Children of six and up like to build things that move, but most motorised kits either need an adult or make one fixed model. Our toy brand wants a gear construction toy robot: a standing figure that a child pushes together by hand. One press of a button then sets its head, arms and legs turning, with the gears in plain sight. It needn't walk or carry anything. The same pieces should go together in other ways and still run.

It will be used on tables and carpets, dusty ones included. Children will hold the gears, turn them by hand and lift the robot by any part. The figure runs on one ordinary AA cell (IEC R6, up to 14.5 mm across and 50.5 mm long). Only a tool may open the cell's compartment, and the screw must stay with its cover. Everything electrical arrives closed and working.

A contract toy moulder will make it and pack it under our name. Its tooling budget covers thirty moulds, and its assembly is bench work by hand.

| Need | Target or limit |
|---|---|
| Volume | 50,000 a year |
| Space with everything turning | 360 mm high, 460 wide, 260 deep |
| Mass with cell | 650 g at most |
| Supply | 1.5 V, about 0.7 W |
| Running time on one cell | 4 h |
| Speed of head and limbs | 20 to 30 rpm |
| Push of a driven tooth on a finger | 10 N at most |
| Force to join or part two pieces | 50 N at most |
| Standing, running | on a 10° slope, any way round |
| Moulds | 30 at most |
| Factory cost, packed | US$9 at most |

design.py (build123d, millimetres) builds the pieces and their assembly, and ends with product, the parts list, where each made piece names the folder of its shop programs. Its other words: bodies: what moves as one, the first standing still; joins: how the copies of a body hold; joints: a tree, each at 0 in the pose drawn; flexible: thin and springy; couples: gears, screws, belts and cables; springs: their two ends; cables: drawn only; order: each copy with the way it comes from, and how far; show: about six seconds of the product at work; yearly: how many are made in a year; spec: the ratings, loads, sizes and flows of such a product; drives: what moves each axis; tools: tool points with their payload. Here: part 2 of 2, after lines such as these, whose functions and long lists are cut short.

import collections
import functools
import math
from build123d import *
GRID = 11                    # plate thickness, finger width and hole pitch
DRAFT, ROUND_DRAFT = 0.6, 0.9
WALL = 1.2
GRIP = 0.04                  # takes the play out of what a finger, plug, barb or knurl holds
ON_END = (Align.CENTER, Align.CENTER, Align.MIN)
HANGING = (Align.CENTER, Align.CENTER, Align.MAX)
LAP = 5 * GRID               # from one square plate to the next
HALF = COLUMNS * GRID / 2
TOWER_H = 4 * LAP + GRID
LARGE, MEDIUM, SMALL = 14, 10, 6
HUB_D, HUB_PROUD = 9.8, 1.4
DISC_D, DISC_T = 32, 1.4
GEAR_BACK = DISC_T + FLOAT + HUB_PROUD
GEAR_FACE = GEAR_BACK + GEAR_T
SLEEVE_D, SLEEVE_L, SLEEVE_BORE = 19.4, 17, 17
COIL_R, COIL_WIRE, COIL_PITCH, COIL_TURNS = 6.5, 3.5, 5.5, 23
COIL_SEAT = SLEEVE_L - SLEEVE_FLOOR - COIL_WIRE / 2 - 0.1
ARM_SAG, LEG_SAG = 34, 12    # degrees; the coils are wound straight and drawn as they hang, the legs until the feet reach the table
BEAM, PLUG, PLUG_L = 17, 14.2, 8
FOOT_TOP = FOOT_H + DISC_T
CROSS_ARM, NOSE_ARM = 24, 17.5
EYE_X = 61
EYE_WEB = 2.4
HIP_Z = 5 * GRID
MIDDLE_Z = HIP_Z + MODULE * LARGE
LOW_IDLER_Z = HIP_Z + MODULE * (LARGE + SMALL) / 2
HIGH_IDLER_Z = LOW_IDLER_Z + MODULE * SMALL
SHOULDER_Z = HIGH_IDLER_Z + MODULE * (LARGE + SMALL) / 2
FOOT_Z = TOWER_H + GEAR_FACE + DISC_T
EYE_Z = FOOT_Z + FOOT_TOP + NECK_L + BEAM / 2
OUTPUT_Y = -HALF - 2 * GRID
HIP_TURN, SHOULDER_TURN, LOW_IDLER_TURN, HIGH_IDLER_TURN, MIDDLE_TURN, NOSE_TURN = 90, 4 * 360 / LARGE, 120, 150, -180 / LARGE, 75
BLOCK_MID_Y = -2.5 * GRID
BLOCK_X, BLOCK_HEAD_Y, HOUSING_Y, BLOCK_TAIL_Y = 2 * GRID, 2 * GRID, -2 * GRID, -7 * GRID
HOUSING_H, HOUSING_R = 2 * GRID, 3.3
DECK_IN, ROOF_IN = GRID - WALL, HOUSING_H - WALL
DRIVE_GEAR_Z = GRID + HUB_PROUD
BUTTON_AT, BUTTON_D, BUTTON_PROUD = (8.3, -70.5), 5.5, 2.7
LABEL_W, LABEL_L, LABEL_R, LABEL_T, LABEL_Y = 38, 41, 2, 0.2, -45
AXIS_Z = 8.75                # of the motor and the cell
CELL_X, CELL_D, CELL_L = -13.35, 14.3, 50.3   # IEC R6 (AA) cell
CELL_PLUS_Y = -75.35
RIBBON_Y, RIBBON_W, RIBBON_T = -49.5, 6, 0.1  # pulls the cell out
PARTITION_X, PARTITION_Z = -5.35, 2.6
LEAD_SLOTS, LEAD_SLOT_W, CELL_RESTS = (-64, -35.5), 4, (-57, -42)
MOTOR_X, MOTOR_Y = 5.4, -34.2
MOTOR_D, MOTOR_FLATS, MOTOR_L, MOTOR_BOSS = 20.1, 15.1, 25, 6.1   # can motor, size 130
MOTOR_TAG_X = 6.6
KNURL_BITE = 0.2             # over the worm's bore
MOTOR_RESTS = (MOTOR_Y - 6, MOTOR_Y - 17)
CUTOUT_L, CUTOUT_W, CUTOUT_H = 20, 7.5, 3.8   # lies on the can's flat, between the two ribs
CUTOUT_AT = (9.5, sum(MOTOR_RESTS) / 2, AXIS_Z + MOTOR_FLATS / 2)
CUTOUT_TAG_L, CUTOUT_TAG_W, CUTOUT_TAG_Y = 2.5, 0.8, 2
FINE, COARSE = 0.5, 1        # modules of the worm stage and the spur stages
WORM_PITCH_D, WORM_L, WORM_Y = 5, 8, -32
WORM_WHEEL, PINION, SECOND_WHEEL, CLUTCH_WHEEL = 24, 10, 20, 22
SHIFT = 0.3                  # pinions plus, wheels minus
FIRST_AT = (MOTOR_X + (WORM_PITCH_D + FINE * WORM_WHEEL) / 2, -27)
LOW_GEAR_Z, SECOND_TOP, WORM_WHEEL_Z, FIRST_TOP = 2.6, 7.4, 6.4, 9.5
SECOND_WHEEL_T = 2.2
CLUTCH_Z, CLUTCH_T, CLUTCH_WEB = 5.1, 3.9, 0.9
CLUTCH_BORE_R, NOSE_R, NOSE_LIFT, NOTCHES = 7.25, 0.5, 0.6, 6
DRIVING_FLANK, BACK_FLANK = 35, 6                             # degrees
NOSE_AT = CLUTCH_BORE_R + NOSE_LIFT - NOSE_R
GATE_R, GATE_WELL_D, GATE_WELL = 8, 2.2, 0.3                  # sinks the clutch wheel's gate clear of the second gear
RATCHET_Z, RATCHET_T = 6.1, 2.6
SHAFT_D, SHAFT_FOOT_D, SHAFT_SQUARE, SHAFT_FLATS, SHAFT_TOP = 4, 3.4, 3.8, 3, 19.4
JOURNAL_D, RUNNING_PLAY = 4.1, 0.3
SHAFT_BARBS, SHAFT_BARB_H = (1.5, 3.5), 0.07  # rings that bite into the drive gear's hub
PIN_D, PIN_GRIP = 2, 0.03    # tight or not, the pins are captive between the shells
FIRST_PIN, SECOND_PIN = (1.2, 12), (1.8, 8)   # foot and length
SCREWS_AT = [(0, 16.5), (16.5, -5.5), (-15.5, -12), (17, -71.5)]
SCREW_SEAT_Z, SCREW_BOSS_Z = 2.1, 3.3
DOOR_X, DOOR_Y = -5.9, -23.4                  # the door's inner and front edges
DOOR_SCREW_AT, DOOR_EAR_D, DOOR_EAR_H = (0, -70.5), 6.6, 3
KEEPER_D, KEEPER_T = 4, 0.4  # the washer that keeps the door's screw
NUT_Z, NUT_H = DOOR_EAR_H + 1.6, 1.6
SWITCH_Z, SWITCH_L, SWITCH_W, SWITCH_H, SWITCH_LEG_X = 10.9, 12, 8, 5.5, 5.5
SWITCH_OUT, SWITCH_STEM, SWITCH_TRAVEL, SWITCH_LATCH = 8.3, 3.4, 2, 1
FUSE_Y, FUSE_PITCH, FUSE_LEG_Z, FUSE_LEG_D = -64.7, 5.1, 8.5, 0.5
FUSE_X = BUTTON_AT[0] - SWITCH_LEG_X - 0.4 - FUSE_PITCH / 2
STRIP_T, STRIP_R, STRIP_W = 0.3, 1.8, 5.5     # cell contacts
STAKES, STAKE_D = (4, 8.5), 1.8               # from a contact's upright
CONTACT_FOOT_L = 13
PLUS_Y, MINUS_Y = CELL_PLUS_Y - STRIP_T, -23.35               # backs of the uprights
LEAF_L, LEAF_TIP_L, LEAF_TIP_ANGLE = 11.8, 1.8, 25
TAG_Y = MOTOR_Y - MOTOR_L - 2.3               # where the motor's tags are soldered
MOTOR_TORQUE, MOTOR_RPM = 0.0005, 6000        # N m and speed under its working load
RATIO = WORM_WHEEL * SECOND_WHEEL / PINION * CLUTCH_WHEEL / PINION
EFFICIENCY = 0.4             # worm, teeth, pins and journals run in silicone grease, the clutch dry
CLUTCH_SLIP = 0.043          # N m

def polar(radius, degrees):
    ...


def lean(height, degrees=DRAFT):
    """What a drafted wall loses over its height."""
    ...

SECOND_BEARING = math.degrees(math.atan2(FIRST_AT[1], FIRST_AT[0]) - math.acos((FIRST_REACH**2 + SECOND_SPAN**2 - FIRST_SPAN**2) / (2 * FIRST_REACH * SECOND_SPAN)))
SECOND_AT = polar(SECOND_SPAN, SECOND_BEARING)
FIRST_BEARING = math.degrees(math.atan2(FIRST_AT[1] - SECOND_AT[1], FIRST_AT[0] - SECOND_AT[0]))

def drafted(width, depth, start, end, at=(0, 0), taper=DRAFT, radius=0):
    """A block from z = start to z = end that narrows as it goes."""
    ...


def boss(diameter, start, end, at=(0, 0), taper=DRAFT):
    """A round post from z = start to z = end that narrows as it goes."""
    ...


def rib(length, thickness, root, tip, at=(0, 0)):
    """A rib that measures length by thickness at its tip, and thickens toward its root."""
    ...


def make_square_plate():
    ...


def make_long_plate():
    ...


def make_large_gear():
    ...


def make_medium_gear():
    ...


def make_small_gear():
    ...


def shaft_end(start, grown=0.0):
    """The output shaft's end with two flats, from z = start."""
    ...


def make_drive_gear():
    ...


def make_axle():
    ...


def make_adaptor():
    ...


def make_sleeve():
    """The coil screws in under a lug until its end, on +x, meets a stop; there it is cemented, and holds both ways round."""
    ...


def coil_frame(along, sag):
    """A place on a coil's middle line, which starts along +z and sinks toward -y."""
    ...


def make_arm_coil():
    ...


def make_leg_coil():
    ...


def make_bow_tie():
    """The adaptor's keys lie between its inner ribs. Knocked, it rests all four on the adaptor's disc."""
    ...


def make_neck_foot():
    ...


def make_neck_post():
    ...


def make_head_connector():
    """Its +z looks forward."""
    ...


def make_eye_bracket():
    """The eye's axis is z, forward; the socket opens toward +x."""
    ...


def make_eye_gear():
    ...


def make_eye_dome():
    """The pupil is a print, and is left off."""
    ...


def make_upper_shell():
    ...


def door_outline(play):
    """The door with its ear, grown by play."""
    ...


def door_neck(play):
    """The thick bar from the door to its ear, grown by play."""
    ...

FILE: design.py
@functools.cache
def make_lower_shell():
    with BuildPart() as part:
        with BuildSketch():
            with Locations((0, BLOCK_MID_Y)):
                Rectangle(2 * (BLOCK_X - WALL - 0.1), BLOCK_HEAD_Y - BLOCK_TAIL_Y - 2 * (WALL + 0.1))
        extrude(amount=WALL)
        for at in SCREWS_AT:
            add(boss(7, WALL, SCREW_BOSS_Z, at, taper=0))
            add(boss(4.8, 0, SCREW_SEAT_Z, at, taper=0), mode=Mode.SUBTRACT)
            add(boss(2.6, 0, SCREW_BOSS_Z, at, taper=0), mode=Mode.SUBTRACT)
        # hood over the door's ear, with the nut's pocket
        add(boss(DOOR_EAR_D + 2.6, WALL, NUT_Z, DOOR_SCREW_AT))
        extrude(door_outline(0.15), WALL, dir=(0, 0, 1), mode=Mode.SUBTRACT)
        add(door_neck(0.15), mode=Mode.SUBTRACT)
        for diameter, top in ((DOOR_EAR_D + 0.4, DOOR_EAR_H), (KEEPER_D + 0.4, DOOR_EAR_H + KEEPER_T + 0.1), (2.3, NUT_Z)):
            add(boss(diameter, 0, top, DOOR_SCREW_AT, taper=0), mode=Mode.SUBTRACT)
        with BuildSketch(Plane.XY.offset(NUT_Z)):
            with Locations(DOOR_SCREW_AT):
                Circle(3.4)
                RegularPolygon((4 - GRIP) / 2, 6, major_radius=False, mode=Mode.SUBTRACT)  # ISO 4032 M2 nut
        extrude(amount=NUT_H + 0.2)
        # bearings, each with a lead-in
        bearings = [((0, 0), SHAFT_FOOT_D + RUNNING_PLAY, WALL, CLUTCH_Z - 0.2), (FIRST_AT, PIN_D + 0.15, FIRST_PIN[0] - 0.25, LOW_GEAR_Z - 0.2),
                    (SECOND_AT, PIN_D + 0.15, SECOND_PIN[0] - 0.25, LOW_GEAR_Z + 0.8)]
        for at, bore, floor, top in bearings:
            add(boss(bore + 2.6, WALL, top, at))
            add([boss(bore, top, floor, at), boss(bore + 0.6, top, top - 0.4, at, taper=45)], mode=Mode.SUBTRACT)
        # saddles for the motor, and the switch's prop
        with BuildPart(mode=Mode.PRIVATE) as saddles:
            for y in MOTOR_RESTS:
                add(rib(18.6, WALL, WALL, WALL + 3, (MOTOR_X, y)))
            with Locations((MOTOR_X, MOTOR_Y, AXIS_Z)):
                Cylinder(MOTOR_D / 2 + 0.05, 2 * MOTOR_L, rotation=(90, 0, 0), mode=Mode.SUBTRACT)
        add(saddles.part)
        add([boss(5.4, WALL, SWITCH_Z, BUTTON_AT), rib(9.8, 1.4, WALL, SCREW_BOSS_Z - 0.1, (BUTTON_AT[0] + 0.8, BUTTON_AT[1]))])
        add(boss(3, SWITCH_Z, WALL, BUTTON_AT), mode=Mode.SUBTRACT)
    return part.part


@functools.cache
def make_battery_door():
    with BuildPart() as part:
        extrude(door_outline(0), WALL, dir=(0, 0, 1))
        add(boss(DOOR_EAR_D, WALL, DOOR_EAR_H, DOOR_SCREW_AT, taper=ROUND_DRAFT))
        add(door_neck(0))
        add(boss(4.4, 0, DOOR_EAR_H - 1.1, DOOR_SCREW_AT, taper=0), mode=Mode.SUBTRACT)
        add(boss(2.2, 0, DOOR_EAR_H, DOOR_SCREW_AT, taper=0), mode=Mode.SUBTRACT)
        for side in (-1, 1):  # tabs that hook over the lower shell
            with Locations((CELL_X + side * 5.3, DOOR_Y, WALL)):
                Box(3.4, 1.4, WALL + 0.1, align=(Align.CENTER, Align.MAX, Align.MIN))
                with Locations((0, 0, 0.1)):
                    Box(3.4, 2, WALL, align=(Align.CENTER, Align.MIN, Align.MIN))
    return part.part


BUTTON_SKIRT_D, BUTTON_SOCKET = 7.2, 0.5
BUTTON_SKIRT_Z = SWITCH_Z + SWITCH_OUT - BUTTON_SOCKET
BUTTON_H = HOUSING_H + BUTTON_PROUD - BUTTON_SKIRT_Z


@functools.cache
def make_button():
    skirt = ROOF_IN - 0.2 - BUTTON_SKIRT_Z
    with BuildPart() as part:
        Cylinder(BUTTON_SKIRT_D / 2, skirt, align=ON_END)  # skirt and socket
        add(boss(BUTTON_D + 0.05, skirt, BUTTON_H))
        fillet(part.edges().sort_by(Axis.Z)[-1], 0.7)
        Cylinder(SWITCH_STEM / 2 + 0.1, BUTTON_SOCKET, align=ON_END, mode=Mode.SUBTRACT)
        add(boss(2.2, 0, BUTTON_H - WALL), mode=Mode.SUBTRACT)
    return part.part


@functools.cache
def make_label():
    """Its print is left off."""
    with BuildPart() as part:
        with BuildSketch():
            RectangleRounded(LABEL_W, LABEL_L, LABEL_R)
        extrude(amount=LABEL_T)
    return part.part


# ---------------------------------------------------------------- power block: gearing

def spur_outline(module, teeth, shift, thinning, addendum=0.95):
    """Involute teeth of 20 degrees, one of them on +x."""
    pressure = math.radians(20)
    pitch = module * teeth / 2
    base, root, tip = pitch * math.cos(pressure), pitch + module * (shift - 1.25), pitch + module * (shift + addendum)

    def half_angle(radius):
        roll = math.acos(min(base / radius, 1))
        half = (module * (math.pi / 2 + 2 * shift * math.tan(pressure)) - thinning) / (2 * pitch)
        return math.degrees(half + math.tan(pressure) - pressure - math.tan(roll) + roll)

    start = max(base, root)
    radii = [start + (tip - start) * k / 4 for k in range(5)]
    with BuildSketch(mode=Mode.PRIVATE) as outline:
        with BuildLine():
            for k in range(teeth):
                middle = 360 * k / teeth
                for side in (-1, 1):
                    Spline(*[polar(r, middle + side * half_angle(r)) for r in radii])
                    if root < base:
                        Line(polar(root, middle + side * half_angle(base)), polar(base, middle + side * half_angle(base)))
                ThreePointArc(polar(tip, middle - half_angle(tip)), polar(tip, middle), polar(tip, middle + half_angle(tip)))
                ThreePointArc(polar(root, middle + half_angle(start)), polar(root, middle + 180 / teeth), polar(root, middle + 360 / teeth - half_angle(start)))
        make_face()
    return outline.sketch


@functools.cache
def make_worm():
    """One right-hand start."""
    lead, radius = math.pi * FINE, WORM_PITCH_D / 2
    root, tip = radius - 1.25 * FINE, radius + 0.9 * FINE

    def half_groove(r):
        return lead / 4 + 0.02 + lean(r - radius, 20)

    with BuildPart(mode=Mode.PRIVATE) as groove:
        with BuildSketch(Plane.XZ):
            Polygon((root, -half_groove(root)), (tip + 0.1, -half_groove(tip + 0.1)), (tip + 0.1, half_groove(tip + 0.1)), (root, half_groove(root)), align=None)
        sweep(path=Edge.make_helix(lead, lead, radius), is_frenet=True)
    with BuildPart() as part:
        Cylinder(tip, WORM_L, align=ON_END, rotation=(0, 0, 45))
        for k in range(-1, math.ceil(WORM_L / lead) + 1):
            add(Pos(0, 0, k * lead) * groove.part, mode=Mode.SUBTRACT)
        Cylinder((PIN_D - GRIP) / 2, WORM_L, align=ON_END, mode=Mode.SUBTRACT)
    return part.part


@functools.cache
def make_worm_wheel():
    """Straight teeth with play for the worm's lead, over the first pinion."""
    with BuildPart() as part:
        extrude(spur_outline(COARSE, PINION, SHIFT, 0.08, 0.85), WORM_WHEEL_Z - LOW_GEAR_Z, dir=(0, 0, 1))
        extrude(Pos(0, 0, WORM_WHEEL_Z - LOW_GEAR_Z) * spur_outline(FINE, WORM_WHEEL, 0, 0.08), FIRST_TOP - WORM_WHEEL_Z, dir=(0, 0, 1))
        Cylinder(PIN_D / 2 + 0.1, FIRST_TOP, align=ON_END, mode=Mode.SUBTRACT)
        with BuildSketch(Plane.XY.offset(FIRST_TOP - LOW_GEAR_Z)):  # core-out
            Circle(3.6)
            Circle(2.2, mode=Mode.SUBTRACT)
        extrude(amount=-2.4, mode=Mode.SUBTRACT)
    return part.part


@functools.cache
def make_second_gear():
    with BuildPart() as part:
        extrude(spur_outline(COARSE, SECOND_WHEEL, -SHIFT, 0.12), SECOND_WHEEL_T, dir=(0, 0, 1))
        extrude(Pos(0, 0, SECOND_WHEEL_T) * spur_outline(COARSE, PINION, SHIFT, 0.08, 0.85), SECOND_TOP - LOW_GEAR_Z - SECOND_WHEEL_T, dir=(0, 0, 1))
        Cylinder(7, 1, align=ON_END, mode=Mode.SUBTRACT)
        Cylinder(PIN_D / 2 + 0.1, SECOND_TOP, align=ON_END, mode=Mode.SUBTRACT)
    return part.part


GATE_AT = polar(GATE_R, -360 / CLUTCH_WHEEL)


@functools.cache
def make_clutch_wheel():
    """Loose on the output shaft. It turns anticlockwise, and the steep flanks of its notches draw the ratchet's noses along."""
    steep, shallow = math.radians(DRIVING_FLANK), math.radians(BACK_FLANK)
    apex = NOSE_AT + NOSE_R * (math.sin(steep) + math.sin(shallow)) / math.sin(steep + shallow)
    apex_angle = math.degrees(NOSE_R * (math.cos(steep) - math.cos(shallow)) / math.sin(steep + shallow) / apex)

    def flank(slope):
        """From the apex down to the bore, at an even slope."""
        radii = (apex, (apex + CLUTCH_BORE_R) / 2, CLUTCH_BORE_R - 0.02)
        return [polar(r, apex_angle + math.degrees(math.log(apex / r) / math.tan(slope))) for r in radii]

    with BuildSketch(mode=Mode.PRIVATE) as notch:
        with BuildLine():
            ThreePointArc(*flank(-steep))
            ThreePointArc(*flank(shallow))
            Polyline(flank(-steep)[-1], (NOSE_AT - 1, 0), flank(shallow)[-1])
        make_face()
    with BuildPart() as part:
        extrude(spur_outline(COARSE, CLUTCH_WHEEL, -SHIFT, 0.12), CLUTCH_T, dir=(0, 0, 1))
        with BuildSketch(Plane.XY.offset(CLUTCH_WEB)):
            Circle(CLUTCH_BORE_R)
            with PolarLocations(0, NOTCHES):
                add(notch.sketch)
        extrude(amount=CLUTCH_T, mode=Mode.SUBTRACT)
        Cylinder((SHAFT_FOOT_D + RUNNING_PLAY) / 2, CLUTCH_T, align=ON_END, mode=Mode.SUBTRACT)
        with Locations(GATE_AT):
            Cylinder(GATE_WELL_D / 2, GATE_WELL, align=ON_END, mode=Mode.SUBTRACT)
    return part.part


@functools.cache
def make_ratchet():
    """Three springy arms. Their noses slip out of the notches at about twice the running torque."""
    arm_r, arm_t, span = 6.1, 1.4, -90
    with BuildPart() as part:
        with BuildSketch(mode=Mode.PRIVATE) as arm:
            with BuildLine():
                CenterArc((0, 0), arm_r, 0, span)
            trace(line_width=arm_t)
            with Locations(polar((arm_r + 3) / 2, span)):
                SlotCenterToCenter(arm_r - 3, arm_t + 0.2, rotation=span)
            with Locations(((arm_r + NOSE_AT) / 2, 0)):
                SlotCenterToCenter(NOSE_AT - arm_r, 2 * NOSE_R)
        with BuildSketch():
            Circle(3.8)
            with PolarLocations(0, 3):
                add(arm.sketch)
            Rectangle(SHAFT_SQUARE + 0.2, SHAFT_SQUARE + 0.2, mode=Mode.SUBTRACT)
        extrude(amount=RATCHET_T)
    return part.part


SHAFT_FOOT_Z = WALL + 0.1
COLLAR_D, COLLAR_Z, COLLAR_TOP = 7, RATCHET_Z + RATCHET_T, DECK_IN - 0.2


@functools.cache
def make_output_shaft():
    """Drawn at its height in the block."""
    with BuildPart() as part:
        add(boss(SHAFT_FOOT_D, SHAFT_FOOT_Z, RATCHET_Z, taper=0))
        add(drafted(SHAFT_SQUARE, SHAFT_SQUARE, RATCHET_Z, COLLAR_Z, taper=0))
        add(boss(COLLAR_D, COLLAR_Z, COLLAR_TOP, taper=0))
        add(boss(JOURNAL_D, COLLAR_TOP, DRIVE_GEAR_Z, taper=0))
        add(shaft_end(DRIVE_GEAR_Z))
        with BuildPart():
            for height in SHAFT_BARBS:
                add(boss(SHAFT_D + 2 * SHAFT_BARB_H, DRIVE_GEAR_Z + height, DRIVE_GEAR_Z + height + 1, taper=6))
            add(drafted(2 * SHAFT_D, SHAFT_FLATS, DRIVE_GEAR_Z, SHAFT_TOP, taper=0), mode=Mode.INTERSECT)
        chamfer(part.edges().group_by(Axis.Z)[0] + part.edges().group_by(Axis.Z)[-1], 0.3)
    return part.part


# ---------------------------------------------------------------- power block: contacts

def leaf_rise(angle):
    """How far the minus contact's crest stands off the back of its root."""
    outer, tilt = STRIP_R + STRIP_T, math.radians(angle)
    return outer * (1 - math.cos(tilt)) + STRIP_T * math.cos(tilt) + LEAF_L * math.sin(tilt) + outer * (1 - math.cos(tilt))


LEAF_ANGLE = min((k / 20 for k in range(400)), key=lambda a: abs(leaf_rise(a) - (MINUS_Y - CELL_PLUS_Y - CELL_L)))
# from the foot: each bend's angle, and the straight that follows it
PLUS_BENDS = [(90, ROOF_IN - AXIS_Z + 1)]
MINUS_BENDS = [(90 + LEAF_ANGLE, LEAF_L), (-LEAF_ANGLE - LEAF_TIP_ANGLE, LEAF_TIP_L)]
CONTACT_FLAT = CONTACT_FOOT_L - STRIP_R - STRIP_T


def contact(bends):
    """The foot lies on z = 0 and runs toward the first bend along +x; the back of the upright is at x = 0."""
    middle_r = STRIP_R + STRIP_T / 2
    at, heading = Vector(-STRIP_R - STRIP_T, STRIP_T / 2), 0
    with BuildPart() as part:
        with BuildSketch(Plane.XZ):
            with BuildLine():
                Line((-CONTACT_FOOT_L, STRIP_T / 2), at)
                for angle, straight in bends:
                    at = JernArc(at, polar(1, heading), middle_r, angle) @ 1
                    heading += angle
                    at = PolarLine(at, straight, heading) @ 1
            trace(line_width=STRIP_T)
        extrude(amount=STRIP_W / 2, both=True)
        with Locations(*[(-s, 0) for s in STAKES]):
            Cylinder(STAKE_D / 2 + 0.05, 3 * STRIP_T, mode=Mode.SUBTRACT)
    return part.part


@functools.cache
def make_plus_contact():
    return contact(PLUS_BENDS)


@functools.cache
def make_minus_contact():
    return contact(MINUS_BENDS)


# ---------------------------------------------------------------- bought parts

def make_motor():
    """Its front lies on z = 0, its flats face y."""
    with BuildPart() as part:
        for shrink, start, end in ((0, 0, 20), (1, 20, MOTOR_L)):
            with BuildSketch(Plane.XY.offset(-start)):
                Circle((MOTOR_D - shrink) / 2)
                Rectangle(MOTOR_D, MOTOR_FLATS - shrink, mode=Mode.INTERSECT)
            extrude(amount=start - end)
        fillet(part.faces().sort_by(Axis.Z)[-1].edges(), 0.9)
        Cylinder(MOTOR_BOSS / 2, 1.6, align=ON_END)
        Cylinder(PIN_D / 2 + 0.02, 5.2, mode=Mode.SUBTRACT)
        with Locations((0, 0, -MOTOR_L)):
            Cylinder(MOTOR_BOSS / 2, 1.5, align=HANGING)
            with GridLocations(2 * MOTOR_TAG_X, 0, 2, 1):
                Box(0.4, 2, 3, align=HANGING)
    return part.part


def make_motor_shaft():
    with BuildPart() as part:
        with Locations((0, 0, -2.5)):
            Cylinder(PIN_D / 2, 11.5, align=ON_END)
        chamfer(part.edges().group_by(Axis.Z)[-1], 0.2)
        with BuildSketch(Plane.XY.offset(3.5)):  # straight knurl, which bites into the worm
            with PolarLocations(PIN_D / 2, 8):
                Rectangle(KNURL_BITE - GRIP, 0.15)
        extrude(amount=5)
    return part.part


def make_capacitor():
    """A ceramic disc between two legs that stand on z = 0."""
    with BuildPart() as part:
        with Locations((0, 0, 5.5)):
            Cylinder(2.2, 1.6, rotation=(90, 0, 0))
        fillet(part.edges().filter_by(GeomType.CIRCLE), 0.6)
        for side in (-1, 1):
            with BuildLine(Plane.XZ) as leg:
                FilletPolyline((side * MOTOR_TAG_X, 0), (side * MOTOR_TAG_X, 5), (side * 1.2, 5), radius=1.5)
            with BuildSketch(Plane((side * MOTOR_TAG_X, 0, 0))):
                Circle(0.25)
            sweep(path=leg.line)
    return part.part


def make_cutout():
    """A bimetal switch that opens when the motor's can is hot; both its tags are on -x."""
    with BuildPart() as part:
        Box(CUTOUT_L, CUTOUT_W, CUTOUT_H, align=ON_END)
        with Locations(*[(-CUTOUT_L / 2, side * CUTOUT_TAG_Y, CUTOUT_H / 2) for side in (-1, 1)]):
            Box(CUTOUT_TAG_L, CUTOUT_TAG_W, 0.4, align=(Align.MAX, Align.CENTER, Align.CENTER))
    return part.part


def make_fuse():
    """A resettable fuse on two legs; one is bent over at z = 0 to the switch's leg."""
    with BuildPart() as part:
        with Locations((0, 0, 2)):
            Box(7, 3, 8, align=ON_END)
        fillet(part.edges(), 1)
        add(boss(FUSE_LEG_D, -1, 3.5, (-FUSE_PITCH / 2, 0), taper=0))
        with BuildLine(Plane.YZ.offset(FUSE_PITCH / 2)) as leg:
            FilletPolyline((0, 3.5), (0, 0), (BUTTON_AT[1] - FUSE_Y - 1, 0), radius=1)
        with BuildSketch(Plane((FUSE_PITCH / 2, 0, 3.5))):
            Circle(FUSE_LEG_D / 2)
        sweep(path=leg.line)
    return part.part


def make_ribbon():
    """Round the cell, whose axis is y: one end is stuck to the bay's wall, and the other lies under the door."""
    radius = BLOCK_X - WALL + GRIP / 2 - lean(AXIS_Z) + CELL_X - RIBBON_T / 2
    with BuildPart() as part:
        with BuildSketch(Plane.XZ):
            with BuildLine():
                Line((-radius, -6), (-radius, 0))
                CenterArc((0, 0), radius, 180, -270)
                Line((0, -radius), (-6, -radius))
            trace(line_width=RIBBON_T)
        extrude(amount=RIBBON_W / 2, both=True)
    return part.part


def make_switch_body():
    with BuildPart() as part:
        Box(SWITCH_L, SWITCH_W, SWITCH_H, align=ON_END)
        with Locations((0, 0, SWITCH_H)):
            Hole(SWITCH_STEM / 2 + 0.1, 1)
        with Locations((0, 0, SWITCH_H - 0.7)):
            Cylinder(SWITCH_STEM / 2 + 0.6, SWITCH_TRAVEL + 1.1, align=HANGING, mode=Mode.SUBTRACT)
        with GridLocations(2 * SWITCH_LEG_X, 0, 2, 1):
            Box(0.3, 2, 3, align=HANGING)
    return part.part


def make_switch_stem():
    with BuildPart() as part:
        with Locations((0, 0, SWITCH_H - 1.75)):
            Cylinder(SWITCH_STEM / 2 + 0.5, 1, align=ON_END)
            Cylinder(SWITCH_STEM / 2, SWITCH_OUT - SWITCH_H + 1.75, align=ON_END)
        chamfer(part.edges().sort_by(Axis.Z)[-1], 0.2)
    return part.part


def make_cell():
    with BuildPart() as part:
        Cylinder(CELL_D / 2, CELL_L - 1.2, align=ON_END)
        fillet(part.edges().filter_by(GeomType.CIRCLE), 0.4)
        Cylinder(2.55, CELL_L, align=ON_END)
    return part.part


def make_pin(length):
    with BuildPart() as part:
        Cylinder(PIN_D / 2, length, align=ON_END)
        chamfer(part.edges().filter_by(GeomType.CIRCLE), 0.2)
    return part.part


def make_screw(d, length, head_d, head_h, point):
    """Pan head with a cross recess."""
    with BuildPart() as part:
        Cylinder(head_d / 2, head_h, align=ON_END)
        fillet(part.edges().sort_by(Axis.Z)[-1], head_h / 2)
        with Locations((0, 0, head_h)):
            with PolarLocations(0, 2, 0, 180):
                Box(d, 0.5, head_h, mode=Mode.SUBTRACT)
        with BuildSketch(Plane.XZ):
            Polygon((0, 0), (0, -length), (d / 2 - point / 2, -length), (d / 2, point - length), (d / 2, 0), align=None)
        revolve(axis=Axis.Z)
    return part.part


def make_nut():
    with BuildPart() as part:
        with BuildSketch():
            RegularPolygon(2, 6, major_radius=False)
            Circle(1, mode=Mode.SUBTRACT)
        extrude(amount=NUT_H)
    return part.part


def make_keeper():
    with BuildPart() as part:
        Cylinder(KEEPER_D / 2, KEEPER_T, align=ON_END)
        Hole(1)
    return part.part


# ---------------------------------------------------------------- places

def on_wall(side, height, turn=0):
    """On a wall's outer face, z outward; side is the wall's turn from the front."""
    return Rot(0, 0, side) * Pos(0, -HALF, height) * Rot(90, 0, 0) * Rot(0, 0, turn)


FRONT, RIGHT, BACK, LEFT = 0, 90, 180, -90
SIDES = {"left": LEFT, "right": RIGHT}
FLIP = Rot(0, 180, 0)
BLOCK = Pos(0, OUTPUT_Y, 0)
ROOF = Pos(0, 0, TOWER_H)
HEAD = Pos(0, 0, EYE_Z) * Rot(90, 0, 0)
NOSE = HEAD * Pos(0, 0, NOSE_ARM)
EYES = [HEAD * Rot(0, 0, turn) * Pos(-EYE_X, 0, 0) for turn in (0, 180)]
AS_GEAR, AS_FACE = Pos(0, 0, GEAR_BACK), Pos(0, 0, GEAR_FACE)
# the limbs in order: left arm, right arm, left leg, right leg
LIMBS = [(side, SHOULDER_Z, SHOULDER_TURN, ARM_SAG) for side in (LEFT, RIGHT)] + [(side, HIP_Z, HIP_TURN, LEG_SAG) for side in (LEFT, RIGHT)]
ROOTS = [on_wall(side, z, turn) * AS_FACE for side, z, turn, _ in LIMBS]
COILS = [on_wall(side, z) * AS_FACE * Pos(0, 0, DISC_T + SLEEVE_L - COIL_SEAT) for side, z, _, _ in LIMBS]
WRISTS = [start * coil_frame(COIL_TURNS * COIL_PITCH, sag) * Pos(0, 0, DISC_T + SLEEVE_L - COIL_SEAT) * Rot(0, 0, turn - 180)
          for start, (*_, turn, sag) in zip(COILS, LIMBS)]
MOTOR = BLOCK * Pos(MOTOR_X, MOTOR_Y, AXIS_Z) * Rot(-90, 0, 0)
SWITCH = BLOCK * Pos(*BUTTON_AT, SWITCH_Z)
CLUTCH_TURN = 0
SECOND_TURN = SECOND_BEARING + 180 + 180 / PINION + (SECOND_BEARING - CLUTCH_TURN) * CLUTCH_WHEEL / PINION
FIRST_TURN = FIRST_BEARING + 180 + 180 / PINION + (FIRST_BEARING - SECOND_TURN) * SECOND_WHEEL / PINION
WORM_TURN = (FIRST_TURN - 180) * WORM_WHEEL - 360 * (FIRST_AT[1] - WORM_Y) / (math.pi * FINE)


def plate_place(side, level):
    return on_wall(side, HALF + level * LAP) * Pos(0, 0, -GRID)


if __name__ == "__main__":
    square, long, large, medium, small = make_square_plate(), make_long_plate(), make_large_gear(), make_medium_gear(), make_small_gear()
    axle, adaptor, sleeve = make_axle(), make_adaptor(), make_sleeve()
    shell_screw = make_screw(2.3, 7, 4.4, 1.9, 1.8)
    assembly = Compound(children=[
        *[plate_place(FRONT, level) * square for level in (0, 2)],  # Red square plate
        ROOF * Pos(0, 0, -GRID) * Rot(0, 0, 90) * square,  # Red square plate-3
        *[plate_place(*at) * square for at in ((FRONT, 1), (LEFT, 0), (LEFT, 3), (RIGHT, 3))],  # Blue square plate
        *[plate_place(*at) * square for at in ((FRONT, 3), (BACK, 0), (BACK, 3))],  # Green square plate
        plate_place(RIGHT, 0) * square,  # Purple square plate-1
        plate_place(LEFT, 1.5) * long,  # Green long plate-1
        plate_place(RIGHT, 1.5) * long,  # Red long plate-1
        plate_place(BACK, 1.5) * long,  # Purple long plate-1
        *[on_wall(FRONT, z) * axle for z in (HIP_Z, MIDDLE_Z, SHOULDER_Z)],  # Axle
        *[on_wall(side, z) * axle for side in (LEFT, RIGHT) for z in (HIP_Z, LOW_IDLER_Z, HIGH_IDLER_Z, SHOULDER_Z)],  # Axle
        *[at * axle for at in (ROOF, NOSE, *[eye * Pos(0, 0, BEAM / 2) for eye in EYES])],  # Axle
        *[at * AS_GEAR * large for at in (on_wall(FRONT, HIP_Z), ROOF)],  # Orange gear
        on_wall(FRONT, MIDDLE_Z, MIDDLE_TURN) * AS_GEAR * large,  # Yellow gear-1
        *[on_wall(side, HIP_Z, HIP_TURN) * AS_GEAR * large for side in (LEFT, RIGHT)],  # Hip gear
        *[on_wall(side, SHOULDER_Z, SHOULDER_TURN) * AS_GEAR * large for side in (LEFT, RIGHT)],  # Shoulder gear
        *[on_wall(side, LOW_IDLER_Z, LOW_IDLER_TURN) * AS_GEAR * small for side in (LEFT, RIGHT)],  # Yellow idler gear
        *[on_wall(side, HIGH_IDLER_Z, HIGH_IDLER_TURN) * AS_GEAR * small for side in (LEFT, RIGHT)],  # Purple idler gear
        *[at * AS_GEAR * medium for at in (on_wall(FRONT, SHOULDER_Z), NOSE * Rot(0, 0, NOSE_TURN))],  # Green gear
        *[wrist * Pos(0, 0, HUB_PROUD) * medium for wrist in WRISTS],  # Green gear
        on_wall(FRONT, SHOULDER_Z) * AS_FACE * Pos(0, 0, DISC_T) * make_bow_tie(),  # Bow tie-1
        *[at * adaptor for at in ROOTS + [wrist * FLIP for wrist in WRISTS]],  # Red adaptor
        *[at * Pos(0, 0, DISC_T) * sleeve for at in ROOTS + [wrist * FLIP for wrist in WRISTS]],  # Sleeve
        *[at * make_arm_coil() for at in COILS[:2]],  # Arm coil
        *[at * make_leg_coil() for at in COILS[2:]],  # Leg coil
        *[at * AS_FACE * adaptor for at in (ROOF, on_wall(FRONT, SHOULDER_Z, 90))],  # Black adaptor
        Pos(0, 0, FOOT_Z) * make_neck_foot(),  # Neck foot-1
        Pos(0, 0, FOOT_Z + FOOT_TOP) * make_neck_post(),  # Neck post-1
        HEAD * make_head_connector(),  # Head connector-1
        *[eye * make_eye_bracket() for eye in EYES],  # Eye bracket
        *[eye * Pos(0, 0, BEAM / 2 + GEAR_BACK) * make_eye_gear() for eye in EYES],  # Eye gear
        *[eye * Pos(0, 0, BEAM / 2 + GEAR_BACK + EYE_WEB) * make_eye_dome() for eye in EYES],  # Eye dome
        BLOCK * make_upper_shell(),  # Upper shell-1
        BLOCK * make_lower_shell(),  # Lower shell-1
        BLOCK * make_battery_door(),  # Battery door-1
        BLOCK * Pos(0, LABEL_Y, HOUSING_H - LABEL_T) * make_label(),  # Label-1
        BLOCK * Pos(0, 0, DRIVE_GEAR_Z) * Rot(0, 0, 90) * make_drive_gear(),  # Drive gear-1
        BLOCK * Rot(0, 0, 90) * make_output_shaft(),  # Output shaft-1
        BLOCK * Pos(0, 0, RATCHET_Z) * make_ratchet(),  # Ratchet-1
        BLOCK * Pos(0, 0, CLUTCH_Z) * Rot(0, 0, CLUTCH_TURN) * make_clutch_wheel(),  # Clutch wheel-1
        BLOCK * Pos(*SECOND_AT, LOW_GEAR_Z) * Rot(0, 0, SECOND_TURN) * make_second_gear(),  # Second gear-1
        BLOCK * Pos(*FIRST_AT, LOW_GEAR_Z) * Rot(0, 0, FIRST_TURN) * make_worm_wheel(),  # Worm wheel-1
        BLOCK * Pos(*FIRST_AT, FIRST_PIN[0]) * make_pin(FIRST_PIN[1]),  # Long gear pin-1
        BLOCK * Pos(*SECOND_AT, SECOND_PIN[0]) * make_pin(SECOND_PIN[1]),  # Short gear pin-1
        MOTOR * Pos(0, 0, WORM_Y - MOTOR_Y) * Rot(0, 0, WORM_TURN) * make_worm(),  # Worm-1
        MOTOR * make_motor(),  # Motor-1
        MOTOR * make_motor_shaft(),  # Motor shaft-1
        BLOCK * Pos(MOTOR_X, TAG_Y, AXIS_Z + 1) * make_capacitor(),  # Capacitor-1
        BLOCK * Pos(*CUTOUT_AT) * make_cutout(),  # Thermal cutout-1
        BLOCK * Pos(FUSE_X, FUSE_Y, FUSE_LEG_Z) * make_fuse(),  # Fuse-1
        SWITCH * make_switch_body(),  # Switch-1
        SWITCH * make_switch_stem(),  # Switch stem-1
        BLOCK * Pos(*BUTTON_AT, BUTTON_SKIRT_Z) * make_button(),  # Button-1
        BLOCK * Pos(CELL_X, PLUS_Y, ROOF_IN) * Rot(0, 0, -90) * Rot(180, 0, 0) * make_plus_contact(),  # Plus contact-1
        BLOCK * Pos(CELL_X, MINUS_Y, ROOF_IN) * Rot(0, 0, 90) * Rot(180, 0, 0) * make_minus_contact(),  # Minus contact-1
        BLOCK * Pos(CELL_X, CELL_PLUS_Y + CELL_L, AXIS_Z) * Rot(90, 0, 0) * make_cell(),  # Cell-1
        BLOCK * Pos(CELL_X, RIBBON_Y, AXIS_Z) * make_ribbon(),  # Cell ribbon-1
        *[BLOCK * Pos(*at, SCREW_SEAT_Z) * FLIP * shell_screw for at in SCREWS_AT],  # Shell screw
        BLOCK * Pos(*DOOR_SCREW_AT, DOOR_EAR_H - 1.1) * FLIP * make_screw(2, 5, 4, 1.6, 0.3),  # Door screw-1
        BLOCK * Pos(*DOOR_SCREW_AT, DOOR_EAR_H) * make_keeper(),  # Retaining washer-1
        BLOCK * Pos(*DOOR_SCREW_AT, NUT_Z) * make_nut(),  # Door nut-1
    ])


RED, GREEN, BLUE, PURPLE, YELLOW, ORANGE = "#d81e26", "#2fb84a", "#3b47a8", "#9436a6", "#ebe620", "#ee8a1e"
LIME, SKY, GREY, WHITE, BLACK = "#5cc935", "#45bdf0", "#c4c4c8", "#f4f4f4", "#1c1c1c"
POM = "acetal (POM)"
MOTOR_NAME, SWITCH_NAME = "small brushed DC motor 130, 1.5 V, 8500 rpm, knurled shaft", "latching push switch 12 x 8, type 1288, 1.5 A"


def made(folder, colour, material="ABS", **more):
    return {"folder": folder, "material": material, "finish": f"{colour} plastic", **more}


def point(place):
    return [round(v, 3) for v in place.position]


def outward(place):
    return [round(v, 5) for v in place.z_axis.direction]


def hinge(name, place, on="tower", **more):
    return {"name": name, "type": "hinge", "on": on, "moves": name, "at": point(place), "axis": outward(place), **more}


def meshes(follows, drive, ratio, *between):
    return {"follows": follows, "drive": drive, "ratio": ratio, "between": list(between)}


def put(copy, way, travel=25):
    return {"put": [copy], "from": outward(way) if isinstance(way, Location) else way, "travel": travel}


def screw_on(copy, place):
    return {**put(copy, place, 2 * COIL_PITCH), "lead": COIL_PITCH, "at": point(place)}


def lead(colour, *points):
    return {"d": 1, "finish": f"{colour} plastic", "through": [["tower", [x, y + OUTPUT_Y, z], list(way)] for (x, y, z), way in points]}


UP, DOWN = [0, 0, 1], [0, 0, -1]
# each wall's plates from the floor up
WALLS = {FRONT: ["Red square plate-1", "Blue square plate-1", "Red square plate-2", "Green square plate-1"],
         LEFT: ["Blue square plate-2", "Green long plate-1", "Blue square plate-3"],
         BACK: ["Green square plate-2", "Purple long plate-1", "Green square plate-3"],
         RIGHT: ["Purple square plate-1", "Red long plate-1", "Blue square plate-4"]}
ROOF_PLATE = "Red square plate-3"
# every gear on an axle: its joint, its copy, its axle, the axle's place, and what the axle is pegged into
RUNNERS = [("lower front", "Orange gear-1", "Axle-1", on_wall(FRONT, HIP_Z), WALLS[FRONT][:2]),
           ("middle front", "Yellow gear-1", "Axle-2", on_wall(FRONT, MIDDLE_Z), WALLS[FRONT][2:3]),
           ("bow tie", "Green gear-1", "Axle-3", on_wall(FRONT, SHOULDER_Z), WALLS[FRONT][3:])]
for n, (name, side) in enumerate(SIDES.items(), 1):
    RUNNERS += [(f"{name} hip", f"Hip gear-{n}", f"Axle-{4 * n}", on_wall(side, HIP_Z), WALLS[side][:2]),
                (f"{name} lower idler", f"Yellow idler gear-{n}", f"Axle-{4 * n + 1}", on_wall(side, LOW_IDLER_Z), WALLS[side][1:2]),
                (f"{name} upper idler", f"Purple idler gear-{n}", f"Axle-{4 * n + 2}", on_wall(side, HIGH_IDLER_Z), WALLS[side][1:2]),
                (f"{name} shoulder", f"Shoulder gear-{n}", f"Axle-{4 * n + 3}", on_wall(side, SHOULDER_Z), WALLS[side][2:])]
RUNNERS += [("head", "Orange gear-2", "Axle-12", ROOF, [ROOF_PLATE])]

FACE = [("nose", "Green gear-2", "Axle-13", NOSE, ["Head connector-1"]),
        ("left eye", "Eye gear-1", "Axle-14", EYES[0] * Pos(0, 0, BEAM / 2), ["Eye bracket-1"]),
        ("right eye", "Eye gear-2", "Axle-15", EYES[1] * Pos(0, 0, BEAM / 2), ["Eye bracket-2"])]
# each limb: the joint and gear that turn it, its coil, and its hand or foot
LIMB_NAMES = [("left shoulder", "Shoulder gear-1", "Arm coil-1", "left hand"), ("right shoulder", "Shoulder gear-2", "Arm coil-2", "right hand"),
              ("left hip", "Hip gear-1", "Leg coil-1", "left foot"), ("right hip", "Hip gear-2", "Leg coil-2", "right foot")]

bodies = {"tower": [], **{joint: [gear] for joint, gear, *_ in RUNNERS + FACE},
          "drive": ["Drive gear-1", "Output shaft-1", "Ratchet-1", "Clutch wheel-1"],  # the clutch wheel slips on the ratchet when overloaded
          "second gear": ["Second gear-1"], "worm wheel": ["Worm wheel-1"], "motor": ["Motor shaft-1", "Worm-1"], "button": ["Switch stem-1", "Button-1"]}
bodies["bow tie"] += ["Black adaptor-2", "Bow tie-1"]
bodies["head"] += ["Black adaptor-1", "Neck foot-1", "Neck post-1", "Head connector-1", "Eye bracket-1", "Eye bracket-2", "Axle-13", "Axle-14", "Axle-15"]
bodies["left eye"] += ["Eye dome-1"]
bodies["right eye"] += ["Eye dome-2"]

joins = [[axle, plate, "snap"] for _, _, axle, _, plates in RUNNERS + FACE for plate in plates]
joins += [[gear, axle, "snap"] for _, gear, axle, _, _ in RUNNERS + FACE]
for side, plates in WALLS.items():
    joins += [[lower, upper, "snap"] for lower, upper in zip(plates, plates[1:] + [ROOF_PLATE])]
for side, neighbour in ((FRONT, LEFT), (FRONT, RIGHT), (BACK, LEFT), (BACK, RIGHT)):
    beside = WALLS[neighbour] if side == BACK else [WALLS[neighbour][k] for k in (0, 1, 1, 2)]
    joins += [[a, b, "snap"] for a, b in zip(WALLS[side], beside)]
joins += [["Upper shell-1", WALLS[FRONT][0], "snap"], ["Black adaptor-2", "Green gear-1", "snap"], ["Bow tie-1", "Black adaptor-2", "snap"],
          ["Black adaptor-1", "Orange gear-2", "snap"], ["Neck foot-1", "Black adaptor-1", "snap"], ["Neck post-1", "Neck foot-1", "snap"],
          ["Head connector-1", "Neck post-1", "snap"], ["Eye bracket-1", "Head connector-1", "snap"], ["Eye bracket-2", "Head connector-1", "snap"],
          ["Eye dome-1", "Eye gear-1", "glue"], ["Eye dome-2", "Eye gear-2", "glue"],
          ["Drive gear-1", "Output shaft-1", "press"], ["Button-1", "Switch stem-1", "rests"], ["Worm-1", "Motor shaft-1", "press"], ["Long gear pin-1", "Upper shell-1", "press"],
          ["Short gear pin-1", "Upper shell-1", "press"], ["Upper shell-1", "Plus contact-1", "stake"], ["Upper shell-1", "Minus contact-1", "stake"],
          ["Capacitor-1", "Motor-1", "solder"], ["Thermal cutout-1", "Motor-1", "glue"], ["Fuse-1", "Switch-1", "solder"], ["Door nut-1", "Lower shell-1", "press"], ["Label-1", "Upper shell-1", "glue"],
          ["Cell ribbon-1", "Upper shell-1", "glue"]]

joints = [hinge("drive", BLOCK * Pos(0, 0, GRID)), hinge("second gear", BLOCK * Pos(*SECOND_AT, CLUTCH_Z)), hinge("worm wheel", BLOCK * Pos(*FIRST_AT, WORM_WHEEL_Z)),
          hinge("motor", MOTOR),
          {"name": "button", "type": "slide", "on": "tower", "moves": "button", "at": point(SWITCH * Pos(0, 0, SWITCH_OUT)), "axis": DOWN,
           "range": [0, SWITCH_TRAVEL], "holds_by": ["Switch stem-1", "Switch-1"]}]
joints += [hinge(joint, place * AS_GEAR) for joint, _, _, place, _ in RUNNERS] + [hinge(joint, place * AS_GEAR, "head") for joint, _, _, place, _ in FACE]

couples = [meshes("second gear", "drive", -CLUTCH_WHEEL / PINION, "Second gear-1", "Clutch wheel-1"),
           meshes("worm wheel", "second gear", -SECOND_WHEEL / PINION, "Worm wheel-1", "Second gear-1"),
           meshes("motor", "worm wheel", WORM_WHEEL, "Worm-1", "Worm wheel-1"),
           meshes("lower front", "drive", -SMALL / LARGE, "Orange gear-1", "Drive gear-1"),
           meshes("middle front", "lower front", -1, "Yellow gear-1", "Orange gear-1"),
           meshes("bow tie", "middle front", -LARGE / MEDIUM, "Green gear-1", "Yellow gear-1")]
for n, name in enumerate(SIDES, 1):
    couples += [meshes(f"{name} hip", "lower front", -1, f"Hip gear-{n}", "Orange gear-1"),
                meshes(f"{name} lower idler", f"{name} hip", -LARGE / SMALL, f"Yellow idler gear-{n}", f"Hip gear-{n}"),
                meshes(f"{name} upper idler", f"{name} lower idler", -1, f"Purple idler gear-{n}", f"Yellow idler gear-{n}"),
                meshes(f"{name} shoulder", f"{name} upper idler", -SMALL / LARGE, f"Shoulder gear-{n}", f"Purple idler gear-{n}")]
couples += [meshes("head", "left shoulder", -1, "Orange gear-2", "Shoulder gear-1")]  # the right shoulder drives it too, in the same sense

# A coil is a flexible shaft: it keeps its sag as it turns, so that the hand or foot spins in place, turn for turn with its gear.
# Both its ends are cemented into their sleeves at the factory; the near end lies between two bodies, and stands under "springs".
limb_steps, springs = [], []
for n, ((joint, gear, spring, hand), root, wrist) in enumerate(zip(LIMB_NAMES, ROOTS, WRISTS), 1):
    near, far, near_sleeve, far_sleeve, hand_gear = f"Red adaptor-{n}", f"Red adaptor-{n + 4}", f"Sleeve-{n}", f"Sleeve-{n + 4}", f"Green gear-{n + 2}"
    bodies[joint] += [near, near_sleeve]
    bodies[hand] = [spring, far_sleeve, far, hand_gear]
    joins += [[near, gear, "snap"], [near_sleeve, near, "snap"], [spring, far_sleeve, "glue"], [far_sleeve, far, "snap"], [far, hand_gear, "snap"]]
    joints += [hinge(hand, wrist)]
    couples += [meshes(hand, joint, 1, far_sleeve, near_sleeve)]
    springs += [{"copy": spring, "from": [joint, point(root)], "to": [hand, point(wrist)]}]
    limb_steps += [{"group": hand, "steps": [{"put": [near_sleeve]}, screw_on(spring, root), screw_on(far_sleeve, wrist)]},
                   put(near, root), put(f"@{hand}", root), put(far, wrist), put(hand_gear, wrist)]

block_steps = [{"put": ["Upper shell-1"]}, *[put(copy, DOWN, 30) for copy in ("Plus contact-1", "Minus contact-1", "Long gear pin-1", "Short gear pin-1")],
               put("Button-1", DOWN, 30), {"put": ["Switch-1", "Switch stem-1"], "from": DOWN, "travel": 30}, put("Fuse-1", DOWN, 30), put("Cell ribbon-1", DOWN, 30),
               *[put(copy, DOWN) for copy in ("Output shaft-1", "Ratchet-1", "Clutch wheel-1")],
               {"group": "motor", "steps": [{"put": ["Motor-1", "Motor shaft-1"]}, put("Worm-1", MOTOR), put("Capacitor-1", UP), put("Thermal cutout-1", UP)]},
               put("@motor", DOWN), put("Worm wheel-1", DOWN), put("Second gear-1", DOWN),  # the gears are greased before the base goes on
               {"group": "base", "steps": [{"put": ["Lower shell-1"]}, put("Door nut-1", UP)]}, put("@base", DOWN),
               {"put": [f"Shell screw-{n}" for n in range(1, len(SCREWS_AT) + 1)], "from": DOWN, "travel": 15}, put("Cell-1", DOWN),
               put("Retaining washer-1", DOWN), {**put("Battery door-1", [0, -1, -0.3], 10), "turn": {"at": [0, OUTPUT_Y + DOOR_Y, 0], "axis": [1, 0, 0], "angle": 15}},
               put("Door screw-1", DOWN, 15), put("Drive gear-1", UP), put("Label-1", UP)]
tower_steps = [put(plate, on_wall(side, 0)) for side, plates in WALLS.items() for plate in plates][1:] + [put(ROOF_PLATE, UP)]
tower_steps += [put(axle, place) for _, _, axle, place, _ in RUNNERS] + [put(gear, place) for _, gear, _, place, _ in RUNNERS]
head_steps = [*[put(copy, UP) for copy in ("Black adaptor-1", "Neck foot-1", "Neck post-1", "Head connector-1")],
              put("Eye bracket-1", [-1, 0, 0]), put("Eye bracket-2", [1, 0, 0]),
              *[put(copy, place) for _, gear, axle, place, _ in FACE for copy in (axle, gear)],
              *[put(copy, HEAD) for copy in ("Eye dome-1", "Eye dome-2", "Black adaptor-2", "Bow tie-1")]]

LEAD_Z, SWITCH_LEG_Y, SWITCH_LEG_Z = ROOF_IN - STRIP_T - 0.5, BUTTON_AT[1] + 1, SWITCH_Z - 2
# where the leads meet the cut-out's tags: from the motor, and to the minus contact
CUTOUT_LEADS = [(CUTOUT_AT[0] - CUTOUT_L / 2 - 1.8, CUTOUT_AT[1] + side * (CUTOUT_TAG_Y + CUTOUT_TAG_W / 2), CUTOUT_AT[2] + CUTOUT_H / 2) for side in (-1, 1)]

product = {
    "name": "Gear construction toy robot",
    "yearly": 50000,
    "pieces": {
        **{f"{name} square plate": made("square_plate", colour) for name, colour in (("Red", RED), ("Blue", BLUE), ("Green", GREEN), ("Purple", PURPLE))},
        **{f"{name} long plate": made("long_plate", colour) for name, colour in (("Red", RED), ("Green", GREEN), ("Purple", PURPLE))},
        **{f"{name} gear": made("large_gear", colour) for name, colour in (("Orange", ORANGE), ("Yellow", YELLOW), ("Hip", PURPLE), ("Shoulder", BLUE))},
        "Green gear": made("medium_gear", LIME),
        "Yellow idler gear": made("small_gear", YELLOW),
        "Purple idler gear": made("small_gear", PURPLE),
        "Drive gear": made("drive_gear", YELLOW, POM),
        "Axle": made("axle", BLACK, POM),
        "Red adaptor": made("adaptor", RED, POM),
        "Black adaptor": made("adaptor", BLACK, POM),
        "Sleeve": made("sleeve", YELLOW),
        "Arm coil": made("arm_coil", RED),
        "Leg coil": made("leg_coil", RED),
        "Bow tie": made("bow_tie", RED),
        "Neck foot": made("neck_foot", BLACK),
        "Neck post": made("neck_post", GREY),
        "Head connector": made("head_connector", BLACK),
        "Eye bracket": made("eye_bracket", BLUE),
        "Eye gear": made("eye_gear", LIME),
        "Eye dome": made("eye_dome", WHITE),
        "Upper shell": made("upper_shell", SKY, set=True),
        "Lower shell": made("lower_shell", SKY),
        "Battery door": made("battery_door", SKY),
        "Button": made("button", YELLOW),
        "Label": made("label", RED, "PET"),
        "Worm": made("worm", WHITE, POM),
        "Worm wheel": made("worm_wheel", WHITE, "PA6"),
        "Second gear": made("second_gear", WHITE, POM),
        "Clutch wheel": made("clutch_wheel", WHITE, "PA6"),
        "Ratchet": made("ratchet", WHITE, POM),
        "Output shaft": made("output_shaft", WHITE, POM),
        "Plus contact": {"folder": "plus_contact", "material": "spring steel", "finish": "nickel"},
        "Minus contact": {"folder": "minus_contact", "material": "spring steel", "finish": "nickel", "flexible": True},
        "Motor": {"bought": MOTOR_NAME, "material": "steel", "finish": "zinc steel", "grams": 16.6},
        "Motor shaft": {"bought": MOTOR_NAME, "material": "steel", "finish": "steel", "grams": 0.27},
        "Switch": {"bought": SWITCH_NAME, "material": "pa66", "finish": "black plastic", "grams": 0.8},
        "Switch stem": {"bought": SWITCH_NAME, "material": "pom", "finish": "white plastic", "grams": 0.1},
        "Capacitor": {"bought": "ceramic disc capacitor 100 nF 50 V", "material": "ceramic", "finish": "#c8852c paint", "grams": 0.1},
        "Thermal cutout": {"bought": "bimetal thermal cut-out, type KSD9700, normally closed, opens at 60 C, in an insulating sleeve", "material": "steel", "finish": "zinc steel", "grams": 1.2},
        "Fuse": {"bought": "resettable PTC fuse, radial, holds 0.75 A, trips at 1.3 A", "material": "epoxy", "finish": "#d9b23a paint", "grams": 0.3},
        "Cell": {"bought": "CELL AA"},
        "Cell ribbon": {"bought": f"polyester ribbon {RIBBON_W} x {RIBBON_T}", "material": "fabric", "finish": "red fabric", "grams": 0.03, "flexible": True},
        "Long gear pin": {"bought": f"ISO2338 {PIN_D}x{FIRST_PIN[1]}"},
        "Short gear pin": {"bought": f"ISO2338 {PIN_D}x{SECOND_PIN[1]}"},
        "Shell screw": {"bought": "TAPPING 2.3x7"},
        "Door screw": {"bought": "ISO7045 M2x5"},
        "Retaining washer": {"bought": "nylon retaining washer for M2, 4 x 0.4", "material": "pa66", "finish": "white plastic", "grams": 0.01},
        "Door nut": {"bought": "ISO4032 M2"},
    },
    "bodies": bodies,
    "joins": joins,
    "joints": joints,
    "couples": couples,
    "springs": springs,
    # the clutch sets the peak
    "drives": [{"joint": "drive", "by": ["Motor-1", "Motor shaft-1"], "rated": round(MOTOR_TORQUE * RATIO * EFFICIENCY, 3), "peak": CLUTCH_SLIP, "speed": round(6 * MOTOR_RPM / RATIO)}],
    # Plus contact, red lead, fuse, latching switch (the only stop by hand), yellow lead, motor, black lead, thermal cut-out, black lead, minus contact;
    # 100 nF lies across the motor's tags.
    # The leads are 26 AWG, and are soldered to the contacts before these are staked. There are no sensors, brakes or boards.
    "cables": [
        lead("red", ((CELL_X, FUSE_Y, LEAD_Z), (1, 0, 0)), ((PARTITION_X - 3.5, FUSE_Y, LEAD_Z), (1, 0, 0)), ((PARTITION_X + 0.4, FUSE_Y, LEAD_Z - 4), (0, 0, -1)),
             ((PARTITION_X + 0.4, FUSE_Y, FUSE_LEG_Z + 3), (0, 0, -1)), ((FUSE_X - FUSE_PITCH / 2 - 0.3, FUSE_Y, FUSE_LEG_Z - 0.4), (1, 0, -0.6))),
        lead("yellow", ((BUTTON_AT[0] + SWITCH_LEG_X, SWITCH_LEG_Y, SWITCH_LEG_Z), (0.1, 1, 0)), ((MOTOR_X + MOTOR_TAG_X + 0.6, TAG_Y, AXIS_Z), (-0.2, 1, 0))),
        lead("black", ((MOTOR_X - MOTOR_TAG_X - 0.6, TAG_Y, AXIS_Z), (-0.5, 0.2, 1)), ((-3.2, MOTOR_Y - MOTOR_L + 4, 16.5), (0, 1, 0.4)),
             (CUTOUT_LEADS[0], (0, 1, 0))),
        lead("black", (CUTOUT_LEADS[1], (0, 1, 0)), ((-2.2, LEAD_SLOTS[1] - 5, 18.5), (0, 1, 0)), ((PARTITION_X, LEAD_SLOTS[1], LEAD_Z - 0.7), (-1, 0.2, 0.1)), ((CELL_X, LEAD_SLOTS[1], LEAD_Z), (-1, 0, 0))),
    ],
    "order": [{"put": [WALLS[FRONT][0]]}, *tower_steps, {"group": "power block", "steps": block_steps}, put("@power block", DOWN, 30), *head_steps, *limb_steps],
    "tools": [{"on": f"Green gear-{n}", "at": point(wrist), "payload_kg": 0} for n, wrist in enumerate(WRISTS[:2], 3)],  # the hands carry nothing
    "show": [{"move": {"button": SWITCH_TRAVEL}, "seconds": 0.3}, {"move": {"button": SWITCH_LATCH}, "seconds": 0.2},
             {"move": {"drive": 2 * 360 * LARGE / SMALL}, "seconds": 4.9, "steady": True},
             {"move": {"button": SWITCH_TRAVEL}, "seconds": 0.2}, {"move": {"button": 0}, "seconds": 0.2},
             {"move": {"nose": 360, "left eye": 360, "right eye": -360}, "seconds": 1.2}],
    "spec": {"grams": 560, "volts": 1.5, "watts": 0.7, "run_hours": 4},
}
